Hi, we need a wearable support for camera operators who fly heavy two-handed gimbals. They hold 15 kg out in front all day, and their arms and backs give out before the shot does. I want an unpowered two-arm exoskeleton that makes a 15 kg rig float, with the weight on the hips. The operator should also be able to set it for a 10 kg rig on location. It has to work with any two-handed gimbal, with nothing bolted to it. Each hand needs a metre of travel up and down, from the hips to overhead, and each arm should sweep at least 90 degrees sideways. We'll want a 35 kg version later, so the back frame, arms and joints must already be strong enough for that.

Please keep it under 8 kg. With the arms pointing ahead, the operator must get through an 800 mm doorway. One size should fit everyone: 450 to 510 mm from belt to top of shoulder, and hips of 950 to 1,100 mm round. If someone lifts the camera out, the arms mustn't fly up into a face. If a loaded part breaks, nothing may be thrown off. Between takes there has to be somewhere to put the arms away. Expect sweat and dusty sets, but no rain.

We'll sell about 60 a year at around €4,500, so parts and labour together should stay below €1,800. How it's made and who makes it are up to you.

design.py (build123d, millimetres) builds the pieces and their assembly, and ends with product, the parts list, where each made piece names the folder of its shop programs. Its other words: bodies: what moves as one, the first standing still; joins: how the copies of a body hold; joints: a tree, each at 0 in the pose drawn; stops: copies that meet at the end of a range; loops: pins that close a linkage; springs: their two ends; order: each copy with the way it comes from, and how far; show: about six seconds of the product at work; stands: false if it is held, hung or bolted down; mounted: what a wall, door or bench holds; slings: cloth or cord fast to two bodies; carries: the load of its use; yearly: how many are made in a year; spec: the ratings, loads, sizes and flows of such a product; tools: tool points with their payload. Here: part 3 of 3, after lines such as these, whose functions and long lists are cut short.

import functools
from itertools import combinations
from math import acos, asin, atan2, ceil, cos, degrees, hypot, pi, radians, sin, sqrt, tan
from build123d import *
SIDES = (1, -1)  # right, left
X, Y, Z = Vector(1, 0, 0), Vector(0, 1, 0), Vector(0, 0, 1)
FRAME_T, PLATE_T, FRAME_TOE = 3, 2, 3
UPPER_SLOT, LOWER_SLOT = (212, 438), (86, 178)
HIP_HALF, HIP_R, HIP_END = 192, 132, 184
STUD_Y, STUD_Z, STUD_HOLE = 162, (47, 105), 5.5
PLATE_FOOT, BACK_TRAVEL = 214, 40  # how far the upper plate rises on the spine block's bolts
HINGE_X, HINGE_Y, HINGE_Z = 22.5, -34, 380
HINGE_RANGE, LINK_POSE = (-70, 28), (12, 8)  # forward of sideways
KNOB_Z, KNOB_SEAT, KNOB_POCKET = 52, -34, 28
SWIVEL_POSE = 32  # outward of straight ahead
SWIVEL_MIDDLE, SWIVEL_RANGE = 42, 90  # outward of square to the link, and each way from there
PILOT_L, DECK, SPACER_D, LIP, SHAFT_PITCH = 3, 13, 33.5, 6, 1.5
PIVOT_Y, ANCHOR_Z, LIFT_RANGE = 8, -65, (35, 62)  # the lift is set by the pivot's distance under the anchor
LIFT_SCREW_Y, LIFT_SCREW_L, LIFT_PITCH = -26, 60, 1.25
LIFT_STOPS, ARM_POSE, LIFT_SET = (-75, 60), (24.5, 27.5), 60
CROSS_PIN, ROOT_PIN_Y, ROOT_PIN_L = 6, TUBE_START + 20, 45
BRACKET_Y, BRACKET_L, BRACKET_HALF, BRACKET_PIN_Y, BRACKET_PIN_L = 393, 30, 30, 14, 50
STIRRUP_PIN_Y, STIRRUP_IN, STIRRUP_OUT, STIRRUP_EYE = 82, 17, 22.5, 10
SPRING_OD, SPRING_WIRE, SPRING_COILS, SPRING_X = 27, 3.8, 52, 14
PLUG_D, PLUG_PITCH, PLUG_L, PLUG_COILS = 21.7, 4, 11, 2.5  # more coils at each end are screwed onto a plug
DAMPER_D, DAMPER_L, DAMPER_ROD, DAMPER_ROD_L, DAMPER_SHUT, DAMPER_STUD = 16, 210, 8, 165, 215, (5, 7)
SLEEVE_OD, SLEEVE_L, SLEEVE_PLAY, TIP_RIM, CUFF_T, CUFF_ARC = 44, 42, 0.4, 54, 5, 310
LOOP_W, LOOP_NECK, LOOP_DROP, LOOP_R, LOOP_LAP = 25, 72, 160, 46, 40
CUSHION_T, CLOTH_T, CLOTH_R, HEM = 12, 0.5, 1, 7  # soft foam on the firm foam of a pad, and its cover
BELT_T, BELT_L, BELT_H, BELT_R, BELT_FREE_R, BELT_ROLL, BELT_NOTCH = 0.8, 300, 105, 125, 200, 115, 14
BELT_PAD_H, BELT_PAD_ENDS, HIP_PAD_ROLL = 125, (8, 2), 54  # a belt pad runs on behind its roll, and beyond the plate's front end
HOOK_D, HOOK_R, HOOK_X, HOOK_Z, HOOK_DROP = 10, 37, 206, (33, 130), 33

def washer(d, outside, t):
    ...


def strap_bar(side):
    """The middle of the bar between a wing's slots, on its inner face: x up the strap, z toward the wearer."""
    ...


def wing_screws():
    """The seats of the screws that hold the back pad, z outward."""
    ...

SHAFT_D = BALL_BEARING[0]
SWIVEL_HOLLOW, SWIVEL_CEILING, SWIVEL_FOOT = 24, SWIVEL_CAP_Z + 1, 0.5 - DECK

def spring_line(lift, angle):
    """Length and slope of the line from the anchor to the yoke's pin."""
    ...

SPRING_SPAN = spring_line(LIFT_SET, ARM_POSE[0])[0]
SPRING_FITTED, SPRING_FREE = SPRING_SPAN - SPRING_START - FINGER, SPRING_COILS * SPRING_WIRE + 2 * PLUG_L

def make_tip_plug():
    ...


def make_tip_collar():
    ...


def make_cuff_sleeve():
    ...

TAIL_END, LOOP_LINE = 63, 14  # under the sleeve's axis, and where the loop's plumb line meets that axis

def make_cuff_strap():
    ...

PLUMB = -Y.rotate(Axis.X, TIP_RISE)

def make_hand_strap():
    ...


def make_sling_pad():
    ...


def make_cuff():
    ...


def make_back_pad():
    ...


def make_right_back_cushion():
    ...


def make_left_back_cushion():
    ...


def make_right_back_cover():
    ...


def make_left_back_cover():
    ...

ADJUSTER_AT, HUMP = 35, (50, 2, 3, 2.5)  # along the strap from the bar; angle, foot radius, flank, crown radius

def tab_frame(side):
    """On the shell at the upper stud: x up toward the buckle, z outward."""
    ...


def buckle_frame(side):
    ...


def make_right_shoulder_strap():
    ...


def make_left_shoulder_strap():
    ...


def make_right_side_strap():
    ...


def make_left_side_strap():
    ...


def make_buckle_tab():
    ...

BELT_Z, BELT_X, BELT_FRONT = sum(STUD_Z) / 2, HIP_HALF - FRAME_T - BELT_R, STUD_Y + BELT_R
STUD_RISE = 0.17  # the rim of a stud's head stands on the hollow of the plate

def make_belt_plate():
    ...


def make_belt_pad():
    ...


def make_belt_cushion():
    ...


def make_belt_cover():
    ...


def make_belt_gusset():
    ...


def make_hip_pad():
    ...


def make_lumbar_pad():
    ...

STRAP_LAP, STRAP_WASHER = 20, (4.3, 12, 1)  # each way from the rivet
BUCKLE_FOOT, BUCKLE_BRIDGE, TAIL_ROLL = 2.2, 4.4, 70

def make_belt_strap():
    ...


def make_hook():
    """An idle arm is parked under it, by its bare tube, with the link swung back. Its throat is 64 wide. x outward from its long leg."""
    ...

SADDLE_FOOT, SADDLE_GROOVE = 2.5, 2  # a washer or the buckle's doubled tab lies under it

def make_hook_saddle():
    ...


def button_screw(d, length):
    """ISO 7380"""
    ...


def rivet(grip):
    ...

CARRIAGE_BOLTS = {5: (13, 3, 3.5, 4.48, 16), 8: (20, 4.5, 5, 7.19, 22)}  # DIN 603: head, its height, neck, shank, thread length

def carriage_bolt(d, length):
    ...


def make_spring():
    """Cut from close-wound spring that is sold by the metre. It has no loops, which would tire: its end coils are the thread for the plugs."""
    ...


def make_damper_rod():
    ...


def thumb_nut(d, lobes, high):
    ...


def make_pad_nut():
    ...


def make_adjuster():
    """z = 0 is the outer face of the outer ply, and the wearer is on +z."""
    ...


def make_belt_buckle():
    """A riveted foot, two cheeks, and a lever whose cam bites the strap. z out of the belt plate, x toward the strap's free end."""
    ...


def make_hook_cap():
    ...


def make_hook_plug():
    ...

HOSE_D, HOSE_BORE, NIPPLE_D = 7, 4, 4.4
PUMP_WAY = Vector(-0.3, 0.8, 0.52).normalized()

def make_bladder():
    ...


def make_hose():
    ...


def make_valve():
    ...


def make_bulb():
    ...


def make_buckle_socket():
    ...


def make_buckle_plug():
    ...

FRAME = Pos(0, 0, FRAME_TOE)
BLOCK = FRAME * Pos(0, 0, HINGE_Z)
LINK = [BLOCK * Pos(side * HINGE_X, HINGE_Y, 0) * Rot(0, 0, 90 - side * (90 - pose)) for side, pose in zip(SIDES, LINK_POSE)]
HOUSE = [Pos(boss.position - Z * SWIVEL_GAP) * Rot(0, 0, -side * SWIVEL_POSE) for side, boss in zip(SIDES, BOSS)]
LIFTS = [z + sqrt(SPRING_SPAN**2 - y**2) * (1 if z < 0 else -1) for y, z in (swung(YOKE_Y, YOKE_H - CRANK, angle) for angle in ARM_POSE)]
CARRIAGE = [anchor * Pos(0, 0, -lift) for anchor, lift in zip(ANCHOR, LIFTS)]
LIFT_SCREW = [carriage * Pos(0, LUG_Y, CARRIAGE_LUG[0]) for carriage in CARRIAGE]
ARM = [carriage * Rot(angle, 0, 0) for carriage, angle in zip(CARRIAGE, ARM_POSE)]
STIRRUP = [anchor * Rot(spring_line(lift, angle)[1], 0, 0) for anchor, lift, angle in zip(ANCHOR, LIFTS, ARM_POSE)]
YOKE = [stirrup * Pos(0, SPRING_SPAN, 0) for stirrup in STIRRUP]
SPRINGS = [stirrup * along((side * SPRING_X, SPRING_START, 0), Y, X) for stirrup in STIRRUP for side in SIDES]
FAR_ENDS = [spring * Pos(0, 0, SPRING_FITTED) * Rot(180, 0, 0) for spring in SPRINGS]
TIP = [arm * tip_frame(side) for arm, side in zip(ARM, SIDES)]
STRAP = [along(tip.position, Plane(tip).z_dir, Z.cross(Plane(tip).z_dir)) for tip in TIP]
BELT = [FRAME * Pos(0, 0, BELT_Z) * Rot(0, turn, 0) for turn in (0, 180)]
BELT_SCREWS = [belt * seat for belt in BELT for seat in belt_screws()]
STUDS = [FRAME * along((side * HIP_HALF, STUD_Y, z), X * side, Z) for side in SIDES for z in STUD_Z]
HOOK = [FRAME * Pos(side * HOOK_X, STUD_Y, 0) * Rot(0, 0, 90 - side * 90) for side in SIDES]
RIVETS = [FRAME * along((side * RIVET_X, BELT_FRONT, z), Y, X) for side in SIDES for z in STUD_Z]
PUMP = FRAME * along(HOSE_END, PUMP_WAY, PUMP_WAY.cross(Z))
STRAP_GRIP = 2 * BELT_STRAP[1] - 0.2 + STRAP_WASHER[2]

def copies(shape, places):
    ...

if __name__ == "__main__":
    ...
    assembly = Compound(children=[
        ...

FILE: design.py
        *copies(make_damper_rod(), [end * Pos(0, 0, PLUG_L) for end in FAR_ENDS]),  # Damper rod
        *copies(make_spring(), SPRINGS),  # Spring
        *copies(make_tip_collar(), [tip * Pos(0, 0, -SLEEVE_L / 2 - 0.2) for tip in TIP]),  # Tip collar
        *copies(make_tip_plug(), [tip * Pos(0, 0, SLEEVE_L / 2 + 0.2) for tip in TIP]),  # Tip plug
        *copies(make_cuff_sleeve(), [tip * Pos(0, 0, -SLEEVE_L / 2) for tip in TIP]),  # Cuff sleeve
        *copies(make_cuff_strap(), STRAP),  # Cuff strap
        *copies(make_hand_strap(), STRAP),  # Hand strap
        *copies(make_sling_pad(), STRAP),  # Sling pad
        *copies(make_cuff(), STRAP),  # Cuff
        FRAME * make_back_pad(),  # Back pad-1
        FRAME * make_right_back_cushion(),  # Right back cushion-1
        FRAME * make_left_back_cushion(),  # Left back cushion-1
        FRAME * make_right_back_cover(),  # Right back cover-1
        FRAME * make_left_back_cover(),  # Left back cover-1
        *copies(button_screw(4, 6), [FRAME * seat for seat in wing_screws()]),  # Pad screw
        *copies(make_pad_nut(), [FRAME * seat * Pos(0, 0, -PLATE_T) for seat in wing_screws()] + [seat * Pos(0, 0, -BELT_T - 0.03) for seat in BELT_SCREWS]),  # Pad nut
        FRAME * make_right_shoulder_strap(),  # Right shoulder strap-1
        FRAME * make_left_shoulder_strap(),  # Left shoulder strap-1
        FRAME * make_right_side_strap(),  # Right side strap-1
        FRAME * make_left_side_strap(),  # Left side strap-1
        *copies(make_adjuster(), [FRAME * Location(strap_bar(side)) * Pos(ADJUSTER_AT, 0, 0) for side in SIDES]),  # Strap adjuster
        *copies(make_buckle_socket(), [FRAME * buckle_frame(side) for side in SIDES]),  # Buckle socket
        *copies(make_buckle_plug(), [FRAME * buckle_frame(side) for side in SIDES]),  # Buckle plug
        *copies(make_buckle_tab(), [FRAME * tab_frame(side) for side in SIDES]),  # Buckle tab
        *copies(make_belt_plate(), BELT),  # Belt plate

        *copies(make_belt_pad(), BELT),  # Belt pad
        *copies(make_belt_cushion(), BELT),  # Belt cushion
        *copies(make_belt_cover(), BELT),  # Belt cover
        *copies(make_belt_gusset(), [belt * Pos(BELT_X, STUD_Y, z) for belt in BELT for z in (BELT_PAD_H / 2, -BELT_PAD_H / 2 - CLOTH_T)]),  # Belt gusset
        *copies(button_screw(4, 6), BELT_SCREWS),  # Belt screw
        *copies(make_belt_buckle(), RIVETS[:2]),  # Belt buckle
        *copies(make_belt_strap(), RIVETS[2:]),  # Belt strap
        *copies(washer(*STRAP_WASHER), [place * Pos(0, 0, STRAP_GRIP - STRAP_WASHER[2]) for place in RIVETS[2:]]),  # Strap washer
        *copies(rivet(BELT_T + BUCKLE_FOOT), [place * Pos(0, 0, BUCKLE_FOOT) for place in RIVETS[:2]]),  # Buckle rivet
        *copies(rivet(BELT_T + STRAP_GRIP), [place * Pos(0, 0, STRAP_GRIP) for place in RIVETS[2:]]),  # Strap rivet
        *copies(carriage_bolt(5, 30), [stud * Pos(0, 0, -FRAME_T - BELT_T - STUD_RISE) * Rot(180, 0, 0) for stud in STUDS]),  # Belt stud
        *copies(washer(5.3, 15, SADDLE_FOOT), STUDS[::2]),  # Stud washer
        *copies(make_hook_saddle(), [stud * Pos(0, 0, SADDLE_FOOT) for stud in STUDS]),  # Hook saddle
        *copies(make_hook(), HOOK),  # Hook
        *copies(make_hook_cap(), [hook * Pos(2 * HOOK_R, 0, HOOK_Z[1] - HOOK_DROP) for hook in HOOK]),  # Hook cap
        *copies(make_hook_plug(), [hook * Pos(0, 0, HOOK_Z[0]) for hook in HOOK]),  # Hook plug
        *copies(thumb_nut(16, 6, 12), [stud * Pos(0, 0, HOOK_X + HOOK_D / 2 - HIP_HALF) for stud in STUDS[::2]]),  # Lower thumb nut
        *copies(thumb_nut(25, 5, 7), [stud * Pos(0, 0, HOOK_X + HOOK_D / 2 - HIP_HALF) for stud in STUDS[1::2]]),  # Upper thumb nut
        FRAME * make_hip_pad(),  # Hip pad-1
        FRAME * make_bladder(),  # Bladder-1
        FRAME * make_lumbar_pad(),  # Lumbar pad-1
        FRAME * make_hose(),  # Hose-1
        PUMP * make_valve(),  # Valve-1
        PUMP * Pos(0, 0, 18) * make_bulb(),  # Bulb-1
    ])


def names(piece, *numbers):
    return [f"{piece}-{n}" for n in numbers]


def pair(piece, i, start=0):
    """The two copies that belong to side i, when the right side's come first."""
    return names(piece, start + 2 * i + 1, start + 2 * i + 2)


def xyz(v):
    return [round(c, 4) for c in v]


def axes(place):
    """Origin and the x, y and z directions of a place."""
    plane = Plane(place)
    return [Vector(v) for v in (plane.origin, plane.x_dir, plane.y_dir, plane.z_dir)]


def put(copy, way, travel=80):
    return {"put": [copy] if isinstance(copy, str) else copy, "from": xyz(way), "travel": travel}


def made(folder, material, finish, **more):
    return {"folder": folder, "material": material, "finish": finish, **more}


def bought(name, material, finish, grams, **more):
    return {"bought": name, "material": material, "finish": finish, "grams": grams, **more}


def thread(male, d, pitch, z0, z1):
    return [{"male": male, "d": d, "pitch": pitch, "from": [0, 0, z0], "to": [0, 0, z1]}]


BILLET, HARD_BILLET, SHEET = "aluminium 6061-T6", "aluminium 7075-T6", "aluminium 5052-H32"
GREY, SLATE, BLACK, CLOTH = "#78828a anodised aluminium", "#43484d paint", "#26272a anodised aluminium", "#1b1b1d fabric"
NEEDLE_NAME, BALL_NAME, BUCKLE_NAME = "drawn cup needle bearing HK1212, 12 x 18 x 12", "sealed ball bearing 6906-2RS, 30 x 47 x 9", "side-release buckle 38 mm, acetal, black"
SPRING_NAME = (f"extension spring from the metre length, EN 10270-1 DH, shot-peened while stretched, zinc flake coated, wire {SPRING_WIRE}, outside {SPRING_OD}, {SPRING_COILS} active coils, "
               f"free length {SPRING_FREE:g} on its plugs, rate 3.27 N/mm, initial tension 165 N")
DAMPER_NAME = f"oil damper {DAMPER_ROD}/{DAMPER_D}, stroke 125, {DAMPER_SHUT} shut, M5 studs, no gas force, flow valve: free to 0.06 m/s in compression, rated 1800 N"
pieces = {
    "Lower frame": made("lower_frame", BILLET, SLATE),
    "Upper plate": made("upper_plate", SHEET, SLATE),
    "Clamp block": made("clamp_block", BILLET, GREY),
    "Spine block": made("spine_block", BILLET, GREY),
    "Hinge cap": made("hinge_cap", BILLET, GREY),
    "Knob": made("knob", BILLET, BLACK),
    "Slot washer": made("slot_washer", SHEET, "aluminium"),
    "Hinge pin": made("hinge_pin", "case-hardening steel 16MnCr5", "blackened steel"),
    "Thrust washer": made("thrust_washer", "phosphor bronze", "phosphor bronze"),
    "Right link": made("right_link", BILLET, GREY),
    "Left link": made("left_link", BILLET, GREY),
    "Right link cover": made("right_link_cover", BILLET, GREY),
    "Left link cover": made("left_link_cover", BILLET, GREY),
    "Swivel spacer": made("swivel_spacer", BILLET, "aluminium"),
    "Outer spacer": made("outer_spacer", BILLET, "aluminium"),
    "Swivel ring": made("swivel_ring", HARD_BILLET, "polished aluminium"),
    "Swivel shaft": made("swivel_shaft", HARD_BILLET, GREY, threads=thread(True, SHAFT_D, SHAFT_PITCH, SWIVEL_FOOT, -PILOT_L / 2)),
    "Housing": made("housing", BILLET, GREY, threads=thread(False, SHAFT_D, SHAFT_PITCH, -PILOT_L, -DECK)),
    "Carriage": made("carriage", HARD_BILLET, BLACK),
    "Stop pad": made("stop_pad", "rubber NBR", "black rubber"),
    "Pivot pin": made("pivot_pin", "case-hardening steel 16MnCr5", "blackened steel"),
    "Pivot shoe": made("pivot_shoe", "phosphor bronze", "phosphor bronze"),
    "Pivot head": made("pivot_head", HARD_BILLET, "aluminium"),
    "Tube root": made("tube_root", HARD_BILLET, BLACK),
    "Right tube": made("right_tube", BILLET, BLACK),
    "Left tube": made("left_tube", BILLET, BLACK),
    "Spring bracket": made("spring_bracket", BILLET, BLACK),
    "Spring yoke": made("spring_yoke", BILLET, GREY),
    "Stirrup": made("stirrup", HARD_BILLET, BLACK),
    "Stirrup bush": made("stirrup_bush", "phosphor bronze", "phosphor bronze"),
    "Spring plug": made("spring_plug", HARD_BILLET, BLACK),
    "Tip collar": made("tip_collar", BILLET, BLACK),
    "Tip plug": made("tip_plug", BILLET, BLACK),
    "Cuff sleeve": made("cuff_sleeve", "acetal (POM)", "black plastic"),
    "Cuff strap": made("cuff_strap", "fabric", CLOTH),
    "Hand strap": made("hand_strap", "fabric", CLOTH),
    "Sling pad": made("sling_pad", "foam", CLOTH),
    "Cuff": made("cuff", "foam", CLOTH),
    "Back pad": made("back_pad", "foam", CLOTH),
    "Right back cushion": made("right_back_cushion", "foam", CLOTH),
    "Left back cushion": made("left_back_cushion", "foam", CLOTH),
    "Right back cover": made("right_back_cover", "fabric", CLOTH),
    "Left back cover": made("left_back_cover", "fabric", CLOTH),
    "Right shoulder strap": made("right_shoulder_strap", "fabric", CLOTH),
    "Left shoulder strap": made("left_shoulder_strap", "fabric", CLOTH),
    "Right side strap": made("right_side_strap", "fabric", CLOTH),
    "Left side strap": made("left_side_strap", "fabric", CLOTH),
    "Buckle tab": made("buckle_tab", "fabric", CLOTH),
    "Belt plate": made("belt_plate", BILLET, SLATE, flexible=True),
    "Belt pad": made("belt_pad", "foam", CLOTH),
    "Belt cushion": made("belt_cushion", "foam", CLOTH),
    "Belt cover": made("belt_cover", "fabric", CLOTH),
    "Belt gusset": made("belt_gusset", "fabric", CLOTH),
    "Belt strap": made("belt_strap", "fabric", CLOTH),
    "Hook saddle": made("hook_saddle", BILLET, GREY),
    "Hook": made("hook", "alloy steel 42CrMo4", "black paint"),
    "Hip pad": made("hip_pad", "foam", CLOTH),
    "Lumbar pad": made("lumbar_pad", "foam", CLOTH),
    "Clamp bolt": bought("carriage bolt M8 x 30, DIN 603, class 4.6, zinc plated", "zinc steel", "zinc steel", 17, threads=thread(True, 8, 1.25, -30, -8)),
    "Block bolt": bought("carriage bolt M8 x 60, DIN 603, class 4.6, zinc plated", "zinc steel", "zinc steel", 26, threads=thread(True, 8, 1.25, -60, -38)),
    "Belt stud": bought("carriage bolt M5 x 30, DIN 603, class 4.6, zinc plated", "zinc steel", "zinc steel", 5.6, threads=thread(True, 5, 0.8, -30, -14)),
    "Clamp screw": {"bought": "ISO7380 M6x10", "finish": "blackened steel"},
    "Knob washer": bought("large or penny washer ISO7093 M8, 24 x 2, zinc steel", "mild steel", "blackened steel", 6.2),
    "Cap screw": {"bought": "ISO4762 M6x20", "finish": "blackened steel"},
    "Belt screw": {"bought": "ISO7380 M4x6", "finish": "blackened steel"},
    "Pad screw": {"bought": "ISO7380 M4x6", "finish": "blackened steel"},
    "Pivot screw": {"bought": "ISO7380 M8x12", "finish": "stainless steel"},
    "Lift screw": bought(f"socket cap screw M8 x {LIFT_SCREW_L}, threaded to the head, class 12.9", "alloy steel", "blackened steel", 26, threads=thread(True, 8, LIFT_PITCH, -LIFT_SCREW_L, 0)),
    "Lift washer": {"bought": "ISO7089 M8"},
    "Lift nut": {"bought": "ISO4035 M8"},
    **{name: bought(f"slotted spring pin ISO 8752 {CROSS_PIN} x {length}, heavy duty, 26.04 kN", "spring steel", "oiled spring steel", round(0.133 * length, 1))
       for name, length in (("Root pin", ROOT_PIN_L), ("Bracket pin", BRACKET_PIN_L), ("Cross pin", round(2 * STIRRUP_OUT)))},
    "Yoke pin": bought(f"parallel pin ISO 2338 {CROSS_PIN} h8 x {2 * BRACKET_HALF}, ground, stainless", "stainless steel 303", "stainless steel", 13.3),
    "Yoke bush": bought("wrapped composite bush 6 x 8 x 6", "mild steel strip with sintered bronze and PTFE lining", "tin-plated steel", 1),
    "Yoke screw": {"bought": "ISO4026 M4x6"},
    "Spring": bought(SPRING_NAME, "spring steel", "zinc steel", 370),
    "Damper body": bought(DAMPER_NAME, "aluminium tube, filled with oil", "black paint", 62, threads=thread(True, DAMPER_STUD[0], 0.8, 0, -DAMPER_STUD[1])),
    "Damper rod": bought(DAMPER_NAME, "nitrided steel", "blackened steel", 66, threads=thread(True, DAMPER_STUD[0], 0.8, 0, -DAMPER_STUD[1])),

    "Buckle rivet": {"bought": "RIVET 4x3"},
    "Strap rivet": {"bought": "RIVET 4x5.6"},
    "Strap washer": bought("large or penny washer ISO7093 M4, 12 x 1, zinc steel", "mild steel", "zinc steel", 0.8),
    "Stud washer": bought("spacer washer M5, 5.3 x 15 x 2.5, aluminium", "aluminium", BLACK, 1),
    "Needle bearing cup": bought(NEEDLE_NAME, "case-hardened sheet steel", "bright steel", 5.5),
    "Needle bearing needles": bought(NEEDLE_NAME, "bearing steel 100Cr6 needles in a steel cage", "bright steel", 4.5),
    "Ball bearing outer ring": bought(BALL_NAME, "bearing steel 100Cr6", "bright steel", 29),
    "Ball bearing inner ring": bought(BALL_NAME, "bearing steel 100Cr6", "bright steel", 15),
    "Buffer": {"bought": "FOOT 10x3", "finish": "dark grey rubber"},
    "Pad nut": bought("tee nut M4 x 6, round flange 14, without prongs", "zinc steel", "blackened steel", 1.5, threads=thread(False, 4, 0.7, 0, -6)),
    "Strap adjuster": bought("three-bar strap adjuster 38 mm, acetal, black", "pom", "black plastic", 3),
    "Buckle socket": bought(BUCKLE_NAME, "pom", "black plastic", 6.4),
    "Buckle plug": bought(BUCKLE_NAME, "pom", "black plastic", 5.6),
    "Belt buckle": bought("lever cam buckle 25 mm with rivet foot", "aluminium", BLACK, 30),
    "Hook cap": bought("vinyl end cap for 10 mm rod, 24 long", "rubber", "black rubber", 2),
    "Hook plug": bought("domed end plug for tube 10 x 1", "LDPE", "black plastic", 0.6),
    "Lower thumb nut": bought("lobed thumb nut M5, 16 across", "PA6 with brass insert", "black plastic", 3, threads=thread(False, 5, 0.8, 0, 12)),
    "Upper thumb nut": bought("flat lobed thumb nut M5, 25 across, 7 high", "PA6 with brass insert", "black plastic", 4, threads=thread(False, 5, 0.8, 0, 7)),
    "Bladder": bought("inflatable lumbar bladder 96 x 100, polyurethane film", "TPU", "black rubber", 12),
    "Hose": bought("rubber air hose 7 x 4", "rubber", "black rubber", 6, tube=HOSE_D),
    "Valve": bought("air release valve with thumb screw for a hand bulb", "brass", "chrome", 18),
    "Bulb": bought("hand bulb pump with check valve", "rubber", "black rubber", 25),
}

bodies = {"frame": ["Lower frame-1"],
          "upper plate": ["Upper plate-1", "Back pad-1", *names("Pad screw", *range(1, 7)), *names("Pad nut", *range(1, 7)), "Right shoulder strap-1", "Left shoulder strap-1",
                          *names("Strap adjuster", 1, 2), "Right back cushion-1", "Left back cushion-1", "Right back cover-1", "Left back cover-1"],
          "spine block": ["Spine block-1", *names("Hinge cap", 1, 2), *names("Cap screw", 1, 2, 3, 4), *names("Block bolt", 1, 2), *names("Slot washer", 1, 2), *names("Knob washer", 1, 2),
                          *names("Knob", 1, 2), *names("Hinge pin", 1, 2), *names("Thrust washer", 1, 2, 3, 4), *names("Needle bearing needles", 1, 2, 3, 4)]}
BOLT_R = CARRIAGE_BOLTS[8][3] / 2
BLOCK_TRAVEL = [UPPER_SLOT[0] + BOLT_R - HINGE_Z + KNOB_Z, UPPER_SLOT[1] - BOLT_R - HINGE_Z - KNOB_Z]
# The three knobs clamp the block and the upper plate to the frame. With them undone, the block's bolts take the plate along, so the arms' hinges
# and the wings keep together. On those bolts the plate rises a little further. The rig fits 409 to 563 from the belt's middle to the shoulders' top.
joints = [{"name": "shoulder height", "type": "slide", "on": "frame", "moves": "spine block", "at": xyz(BLOCK.position), "axis": xyz(Z), "range": BLOCK_TRAVEL, "holds_by": ["Spine block-1", "Lower frame-1"]},
          {"name": "back length", "type": "slide", "on": "spine block", "moves": "upper plate", "at": xyz(BLOCK.position + Y * FRAME_T), "axis": xyz(Z), "range": [0, BACK_TRAVEL], "holds_by": ["Upper plate-1", "Slot washer-1"]}]
stops = [{"joint": "shoulder height", "at": at, "between": [bolt, "Lower frame-1"]} for at, bolt in zip(BLOCK_TRAVEL, names("Block bolt", 2, 1))]
stops += [{"joint": "back length", "at": at, "between": ["Upper plate-1", "Block bolt-1"]} for at in (0, BACK_TRAVEL)]
joins = [["Back pad-1", "Upper plate-1", "glue"], ["Hip pad-1", "Lower frame-1", "glue"], ["Lumbar pad-1", "Hip pad-1", "glue"], ["Lumbar pad-1", "Bladder-1", "glue"],
         ["Hose-1", "Bladder-1", "glue"], ["Valve-1", "Hose-1", "press"], ["Bulb-1", "Valve-1", "press"],
         *([f"Pad nut-{k}", "Back pad-1", "glue"] for k in range(1, 7)),
         # The pads' screws clamp only thin sheet, too little to keep their preload: medium-strength thread locker holds them in their nuts.
         *([f"Pad screw-{k}", f"Pad nut-{k}", "glue"] for k in range(1, 7)), *([f"Belt screw-{k}", f"Pad nut-{k + 6}", "glue"] for k in range(1, 7)),
         *([f"Cap screw-{k}", "Spine block-1", "glue"] for k in (1, 2, 3, 4)), ["Clamp screw-1", "Clamp block-1", "glue"]]  # thread locker on the screws
loops, springs, slings, links, arms, limbs_on, cushions, belts, harness = [], [], [], [], [], [], [], [], []

for i, (side, word) in enumerate(zip(SIDES, ("right", "left"))):
    one = lambda piece: f"{piece}-{i + 1}"
    link, cover, tube, strap, lower_strap, cushion, cloth = (f"{word.title()} {piece}-1" for piece in ("link", "link cover", "tube", "shoulder strap", "side strap", "back cushion", "back cover"))
    belt_seats = range(3 * i, 3 * i + 3)
    anchor_pin, pivot_pin = names("Pivot pin", i + 1, i + 3)
    lower_ring, upper_ring = pair("Ball bearing outer ring", i)
    bodies |= {
        f"{word} link": [link, cover, one("Buffer"), *pair("Needle bearing cup", i), lower_ring, upper_ring, one("Outer spacer")],
        f"{word} housing": [one("Housing"), one("Swivel shaft"), one("Swivel ring"), one("Swivel spacer"), *pair("Ball bearing inner ring", i), anchor_pin, *pair("Pivot head", i), *pair("Pivot screw", i)],
        f"{word} carriage": [one("Carriage"), *pair("Stop pad", i), pivot_pin, *pair("Pivot shoe", i), *pair("Pivot head", i, 4), *pair("Pivot screw", i, 4), *pair("Needle bearing needles", i, 4), one("Lift washer")],
        f"{word} lift screw": [one("Lift screw"), one("Lift nut")],
        f"{word} arm": [one("Tube root"), *pair("Needle bearing cup", i, 4), *pair("Thrust washer", i, 4), tube, one("Root pin"), one("Spring bracket"), one("Bracket pin"), *pair("Yoke bush", i), one("Tip collar"), one("Tip plug")],
        f"{word} stirrup": [one("Stirrup"), *pair("Stirrup bush", i), one("Cross pin"), *pair("Spring plug", i), *pair("Damper body", i)],
        f"{word} yoke": [one("Spring yoke"), one("Yoke pin"), one("Yoke screw"), *pair("Spring plug", i, 4), *pair("Damper rod", i)],
        f"{word} strap": [one("Cuff sleeve"), one("Cuff strap"), one("Hand strap"), one("Sling pad"), one("Cuff")]}

    hinge_at, _, link_y, _ = axes(LINK[i])
    link_front = link_y * side
    pivot_at, pin_way, forward, _ = axes(CARRIAGE[i])
    _, _, tube_way, _ = axes(ARM[i])
    anchor_at, _, spring_way, _ = axes(STIRRUP[i])
    tip_at, _, _, tip_way = axes(TIP[i])
    hinge_range = [angle - LINK_POSE[i] for angle in HINGE_RANGE]
    swivel_range = [SWIVEL_POSE + LINK_POSE[i] - SWIVEL_MIDDLE + way * SWIVEL_RANGE for way in (-1, 1)]
    arm_range = [angle - ARM_POSE[i] for angle in LIFT_STOPS]
    lift_range = [lift - LIFTS[i] for lift in LIFT_RANGE]
    stretch = [spring_line(lift, angle)[0] - SPRING_SPAN for lift, angle in ((LIFT_RANGE[1], LIFT_STOPS[1]), (LIFT_RANGE[1], LIFT_STOPS[0]))]
    hinge = lambda name, on, moves, at, axis, **more: {"name": f"{word} {name}", "type": "hinge", "on": on, "moves": f"{word} {moves}", "at": xyz(at), "axis": xyz(axis), **more}
    joints += [
        hinge("spine hinge", "spine block", "link", hinge_at, Z * side, range=hinge_range),
        hinge("swivel", f"{word} link", "housing", HOUSE[i].position, Z * side, range=swivel_range, after={f"{word} spine hinge": hinge_range[0]}),
        {"name": f"{word} lift setting", "type": "slide", "on": f"{word} housing", "moves": f"{word} carriage", "at": xyz(pivot_at), "axis": xyz(-Z), "range": lift_range},
        hinge("lift screw", f"{word} housing", "lift screw", LIFT_SCREW[i].position, -Z, type="screw", pitch=LIFT_PITCH, range=[mm * 360 / LIFT_PITCH for mm in lift_range], holds_by=[one("Lift screw"), one("Housing")]),
        # Nothing clamps the arm: the springs, pulling on their plugs, balance the camera. Unloaded, it rises on its dampers to the pad, unless it is parked under the hook.
        hinge("arm lift", f"{word} carriage", "arm", pivot_at, pin_way, range=arm_range, holds_by=[pair("Spring", i)[0], pair("Spring plug", i, 4)[0]], lifted=True, after={f"{word} spine hinge": -30}),
        hinge("stirrup", f"{word} housing", "stirrup", anchor_at, pin_way),
        {"name": f"{word} spring stretch", "type": "slide", "on": f"{word} stirrup", "moves": f"{word} yoke", "at": xyz(anchor_at + spring_way * 200), "axis": xyz(spring_way), "range": stretch},
        hinge("strap", f"{word} arm", "strap", tip_at, tip_way * -side, slack=True)]
    loops.append({"between": [f"{word} yoke", f"{word} arm"], "at": xyz(YOKE[i].position), "axis": xyz(pin_way)})
    loops.append({"between": [f"{word} carriage", f"{word} lift screw"], "at": xyz(LIFT_SCREW[i].position), "axis": xyz(Z)})
    stops += [{"joint": f"{word} spine hinge", "at": at, "between": [link, "Hinge cap-2"]} for at in hinge_range]
    stops += [{"joint": f"{word} swivel", "at": at, "between": [one("Housing"), link]} for at in swivel_range]
    stops += [{"joint": f"{word} arm lift", "at": at, "between": [one("Tube root"), pad]} for at, pad in zip(arm_range, pair("Stop pad", i)[::-1])]
    stops += [{"joint": f"{word} lift setting", "at": at, "between": [pair("Pivot shoe", i)[0], one("Housing")]} for at in lift_range]
    # A screw jig stretches the springs: for their second plugs, and to draw the stirrup onto its pin. With the arm right up that takes 25.
    springs += [{"copy": f"Spring-{k + 1}", "from": [f"{word} stirrup", xyz(SPRINGS[k].position)], "to": [f"{word} yoke", xyz(FAR_ENDS[k].position)]} for k in (2 * i, 2 * i + 1)]

    slings.append([strap, "upper plate", "frame"])

    joins += [[cover, link, "glue"], [one("Buffer"), link, "glue"],
              *([copy, link, "press"] for copy in (*pair("Needle bearing cup", i), lower_ring)), [upper_ring, link, "glue"],
              *([pad, one("Carriage"), "glue"] for pad in pair("Stop pad", i)),
              *([screw_copy, pin, "glue"] for start, pin in ((0, anchor_pin), (4, pivot_pin)) for screw_copy in pair("Pivot screw", i, start)),  # thread locker
              [one("Swivel shaft"), one("Housing"), "glue"], [one("Lift nut"), one("Lift screw"), "glue"], [one("Yoke screw"), one("Spring yoke"), "glue"],  # thread locker
              *([cup, one("Tube root"), "press"] for cup in pair("Needle bearing cup", i, 4)), *([copy, one("Tube root"), "glue"] for copy in pair("Thrust washer", i, 4)),
              *([one(piece), tube, "glue"] for piece in ("Tube root", "Spring bracket", "Tip collar", "Tip plug")),
              [one("Root pin"), one("Tube root"), "press"], *([copy, one("Spring bracket"), "press"] for copy in (one("Bracket pin"), *pair("Yoke bush", i))),
              [one("Cross pin"), one("Stirrup"), "press"], *([bush, one("Stirrup"), "glue"] for bush in pair("Stirrup bush", i)),
              [one("Cuff strap"), one("Cuff sleeve"), "tie"], [one("Hand strap"), one("Cuff strap"), "sew"], [one("Cuff"), one("Cuff strap"), "sew"], [one("Sling pad"), one("Hand strap"), "sew"],
              [cushion, "Back pad-1", "glue"], [cloth, "Back pad-1", "glue"], [one("Belt cushion"), one("Belt pad"), "glue"], [one("Belt cover"), one("Belt pad"), "glue"],
              *([gusset, one(piece), how] for gusset in pair("Belt gusset", i) for piece, how in (("Belt cover", "sew"), ("Belt pad", "glue"))), *([f"Pad nut-{k + 7}", one("Belt pad"), "glue"] for k in belt_seats),
              [strap, "Upper plate-1", "tie"], [strap, one("Strap adjuster"), "tie"], [lower_strap, one("Buckle plug"), "tie"],  # threaded round their bars, where they lock under load
              [lower_strap, strap, "sew"], [one("Buckle tab"), one("Buckle socket"), "sew"], [one("Hook cap"), one("Hook"), "press"], [one("Hook plug"), one("Hook"), "press"]]

    needles = lambda k: names("Needle bearing cup", k) + names("Needle bearing needles", k)
    balls = lambda k: names("Ball bearing outer ring", k) + names("Ball bearing inner ring", k)
    links.append({"group": f"{word} link", "steps": [
        {"put": [link]}, put(cover, link_front), put(needles(2 * i + 1), -Z), put(needles(2 * i + 2), Z, 200),  # a stepped mandrel sets the depth of each cup
        put(balls(2 * i + 1), Z), put(one("Outer spacer"), Z), put(one("Swivel spacer"), Z), put(balls(2 * i + 2), Z), put(one("Buffer"), -link_front)]})
    arms += [
        {"group": f"{word} root", "steps": [{"put": [one("Tube root")]}, put(needles(2 * i + 5), -pin_way), put(needles(2 * i + 6), pin_way),
                                            *(put(copy, pin_way * way) for copy, way in zip(pair("Thrust washer", i, 4), SIDES))]},
        {"group": f"{word} cuff", "steps": [{"put": [one("Cuff sleeve")]}, *({"put": [one(piece)], "in_place": how} for piece, how in (("Cuff strap", "wound"), ("Hand strap", "threaded"), ("Sling pad", "threaded"), ("Cuff", "wound")))]},
        {"group": f"{word} springs", "steps": [
            {"put": [one("Stirrup")]}, *(put(bush, pin_way * way) for bush, way in zip(pair("Stirrup bush", i), SIDES)), put(pair("Spring plug", i), spring_way), put(one("Cross pin"), pin_way),
            put(pair("Damper body", i) + pair("Damper rod", i), spring_way), put(pair("Spring", i), spring_way, 320), put(pair("Spring plug", i, 4), spring_way), put(one("Spring yoke"), spring_way)]},
        {"group": f"{word} tube", "steps": [
            {"put": [tube]}, put(one("Spring bracket"), -tube_way, 420), put(one("Bracket pin"), pin_way), *(put(bush, pin_way * way) for bush, way in zip(pair("Yoke bush", i), SIDES)),
            put(f"@{word} root", -tube_way), put(one("Root pin"), pin_way), put(one("Tip collar"), tip_way), put(f"@{word} cuff", tip_way), put(one("Tip plug"), tip_way),
            put(f"@{word} springs", -spring_way, 450), put(one("Yoke pin"), pin_way), put(one("Yoke screw"), spring_way, 30)]},
        {"group": f"{word} carriage", "steps": [  # the nut is set on the bench, on a 0.1 feeler
            {"put": [one("Carriage")]}, put(pair("Stop pad", i)[0], Z), put(pair("Stop pad", i)[1], forward), put(one("Lift screw"), -Z), put(one("Lift washer"), Z), put(one("Lift nut"), Z)]},
        {"group": f"{word} arm", "steps": [
            {"put": [one("Housing")]}, {"put": [f"@{word} carriage"], "path": [xyz(Z * -24), xyz(forward * 100)]}, put(f"@{word} tube", forward, 100),
            put([anchor_pin, pivot_pin], pin_way), *(put(shoe, pin_way * way) for shoe, way in zip(pair("Pivot shoe", i), SIDES)),
            *(put(names(piece, 2 * i + k, 2 * i + k + 4), pin_way * way) for k, way in zip((1, 2), SIDES) for piece in ("Pivot head", "Pivot screw")), put(one("Swivel ring"), Z)]}]
    limbs_on += [put(f"@{word} arm", -Z, 30), put(one("Swivel shaft"), Z, 100)]
    front_end = ("Belt buckle", "Buckle rivet") if side > 0 else ("Belt strap", "Strap washer", "Strap rivet")
    inward = Vector(-side, -0.6, 0).normalized()
    cushions += [put(cushion, Y), put(cloth, Y)]
    belts += [
        {"group": f"{word} belt pad", "steps": [
            {"put": [one("Belt pad")]}, *(put(f"Pad nut-{k + 7}", -axes(BELT_SCREWS[k])[3], 20) for k in belt_seats), put(one("Belt cushion"), inward),
            {"put": [one("Belt cover")], "in_place": "wound"}, *(put(gusset, Z * side * way, 20) for gusset, way in zip(pair("Belt gusset", i), SIDES))]},
        {"group": f"{word} belt", "steps": [
            {"put": [one("Belt plate")]}, *(put(names(piece, 1, 2), Y) for piece in front_end), put(pair("Belt stud", i), -X * side, 40), put(f"@{word} belt pad", inward, 40),
            *(put(f"Belt screw-{k + 1}", axes(BELT_SCREWS[k])[3], 10) for k in belt_seats)]},
        {"put": [f"@{word} belt"], "path": [xyz(X * (-side * 30)), xyz(Z * -150)]}]
    harness += [
        {"group": f"{word} buckle", "steps": [{"put": [one("Buckle socket"), one("Buckle plug")]}, {"put": [one("Buckle tab")], "in_place": "threaded"}]},
        put(one("Stud washer"), X * side), put(f"@{word} buckle", X * side), put(pair("Hook saddle", i), X * side), put(one("Hook"), X * side),
        put([one("Hook cap"), one("Hook plug")], -Z), put([one("Lower thumb nut"), one("Upper thumb nut")], X * side, 25),
        put(one("Strap adjuster"), -strap_bar(side).z_dir, 20), *({"put": [tape], "in_place": "threaded"} for tape in (strap, lower_strap))]

order = [
    {"put": ["Lower frame-1"]}, put("Upper plate-1", Y, 250), put("Clamp block-1", -Y), put("Clamp bolt-1", Y), put("Knob washer-3", -Y), put("Knob-3", -Y),
    put("Clamp screw-1", -Y),
    *links,
    {"group": "hinge", "steps": [
        {"put": ["Hinge cap-2"]}, put(names("Hinge pin", 1, 2), Z), put(names("Thrust washer", 1, 3), Z), put("@right link", Z), put("@left link", Z), put(names("Thrust washer", 2, 4), Z),
        put("Hinge cap-1", Z), put("Spine block-1", Y), put(names("Cap screw", 1, 2, 3, 4), -Y)]},
    put("@hinge", -Y, 100), put(names("Slot washer", 1, 2), Y), put(names("Block bolt", 1, 2), Y), put(names("Knob washer", 1, 2), -Y), put(names("Knob", 1, 2), -Y),
    *arms, *limbs_on,
    {"group": "back pad", "steps": [{"put": ["Back pad-1"]}, *(put(f"Pad nut-{k + 1}", -axes(seat)[3], 20) for k, seat in enumerate(wing_screws())), *cushions]},
    put("@back pad", Y, 200), *(put(f"Pad screw-{k + 1}", axes(seat)[3], 10) for k, seat in enumerate(wing_screws())),
    {"group": "lumbar pad", "steps": [{"put": ["Hip pad-1"]}, put("Lumbar pad-1", Y), put("Bladder-1", -Y)]},
    put("@lumbar pad", Y, 200), {"put": ["Hose-1"], "in_place": "threaded"}, put("Valve-1", PUMP_WAY), put("Bulb-1", PUMP_WAY),
    *belts, *harness]


def both(**moves):
    return {f"{word} {name.replace('_', ' ')}": value for word in ("right", "left") for name, value in moves.items()}


PAYLOAD_KG, STRUCTURE_KG = 15, 35
product = {
    "name": "Passive two-arm camera support exoskeleton",
    "yearly": 60,
    "pieces": pieces, "bodies": bodies, "joins": joins, "joints": joints, "stops": stops, "loops": loops, "springs": springs, "slings": slings, "order": order,
    "show": [{"move": both(arm_lift=28, strap=-20, swivel=-5), "seconds": 1.1},
             {"move": both(arm_lift=-70, strap=60, swivel=0, spine_hinge=-10), "seconds": 1.6},
             {"move": both(arm_lift=-20, strap=17, swivel=25, spine_hinge=-35), "seconds": 1.3},
             {"move": {"right spine hinge": -50, "right swivel": 15, "left spine hinge": 10, "left swivel": -5}, "seconds": 1},
             {"move": {"right spine hinge": 10, "right swivel": -5, "left spine hinge": -50, "left swivel": 15}, "seconds": 1.2},
             {"move": both(arm_lift=0, strap=0, swivel=0, spine_hinge=0), "seconds": 1}],
    "tools": [{"on": f"Hand strap-{i + 1}", "at": xyz((strap * Pos(Z * LOOP_LINE + PLUMB * (LOOP_DROP + LOOP_R))).position), "payload_kg": PAYLOAD_KG / 2} for i, strap in enumerate(STRAP)],
    "carries": [{"on": [f"Cuff sleeve-{i}"], "newtons": round(STRUCTURE_KG / 2 * 9.81)} for i in (1, 2)],
    "stands": False, "mounted": ["Lower frame-1"],  # the wearer holds it, by hip belt and shoulder straps
    "spec": {"grams": 8000},
}
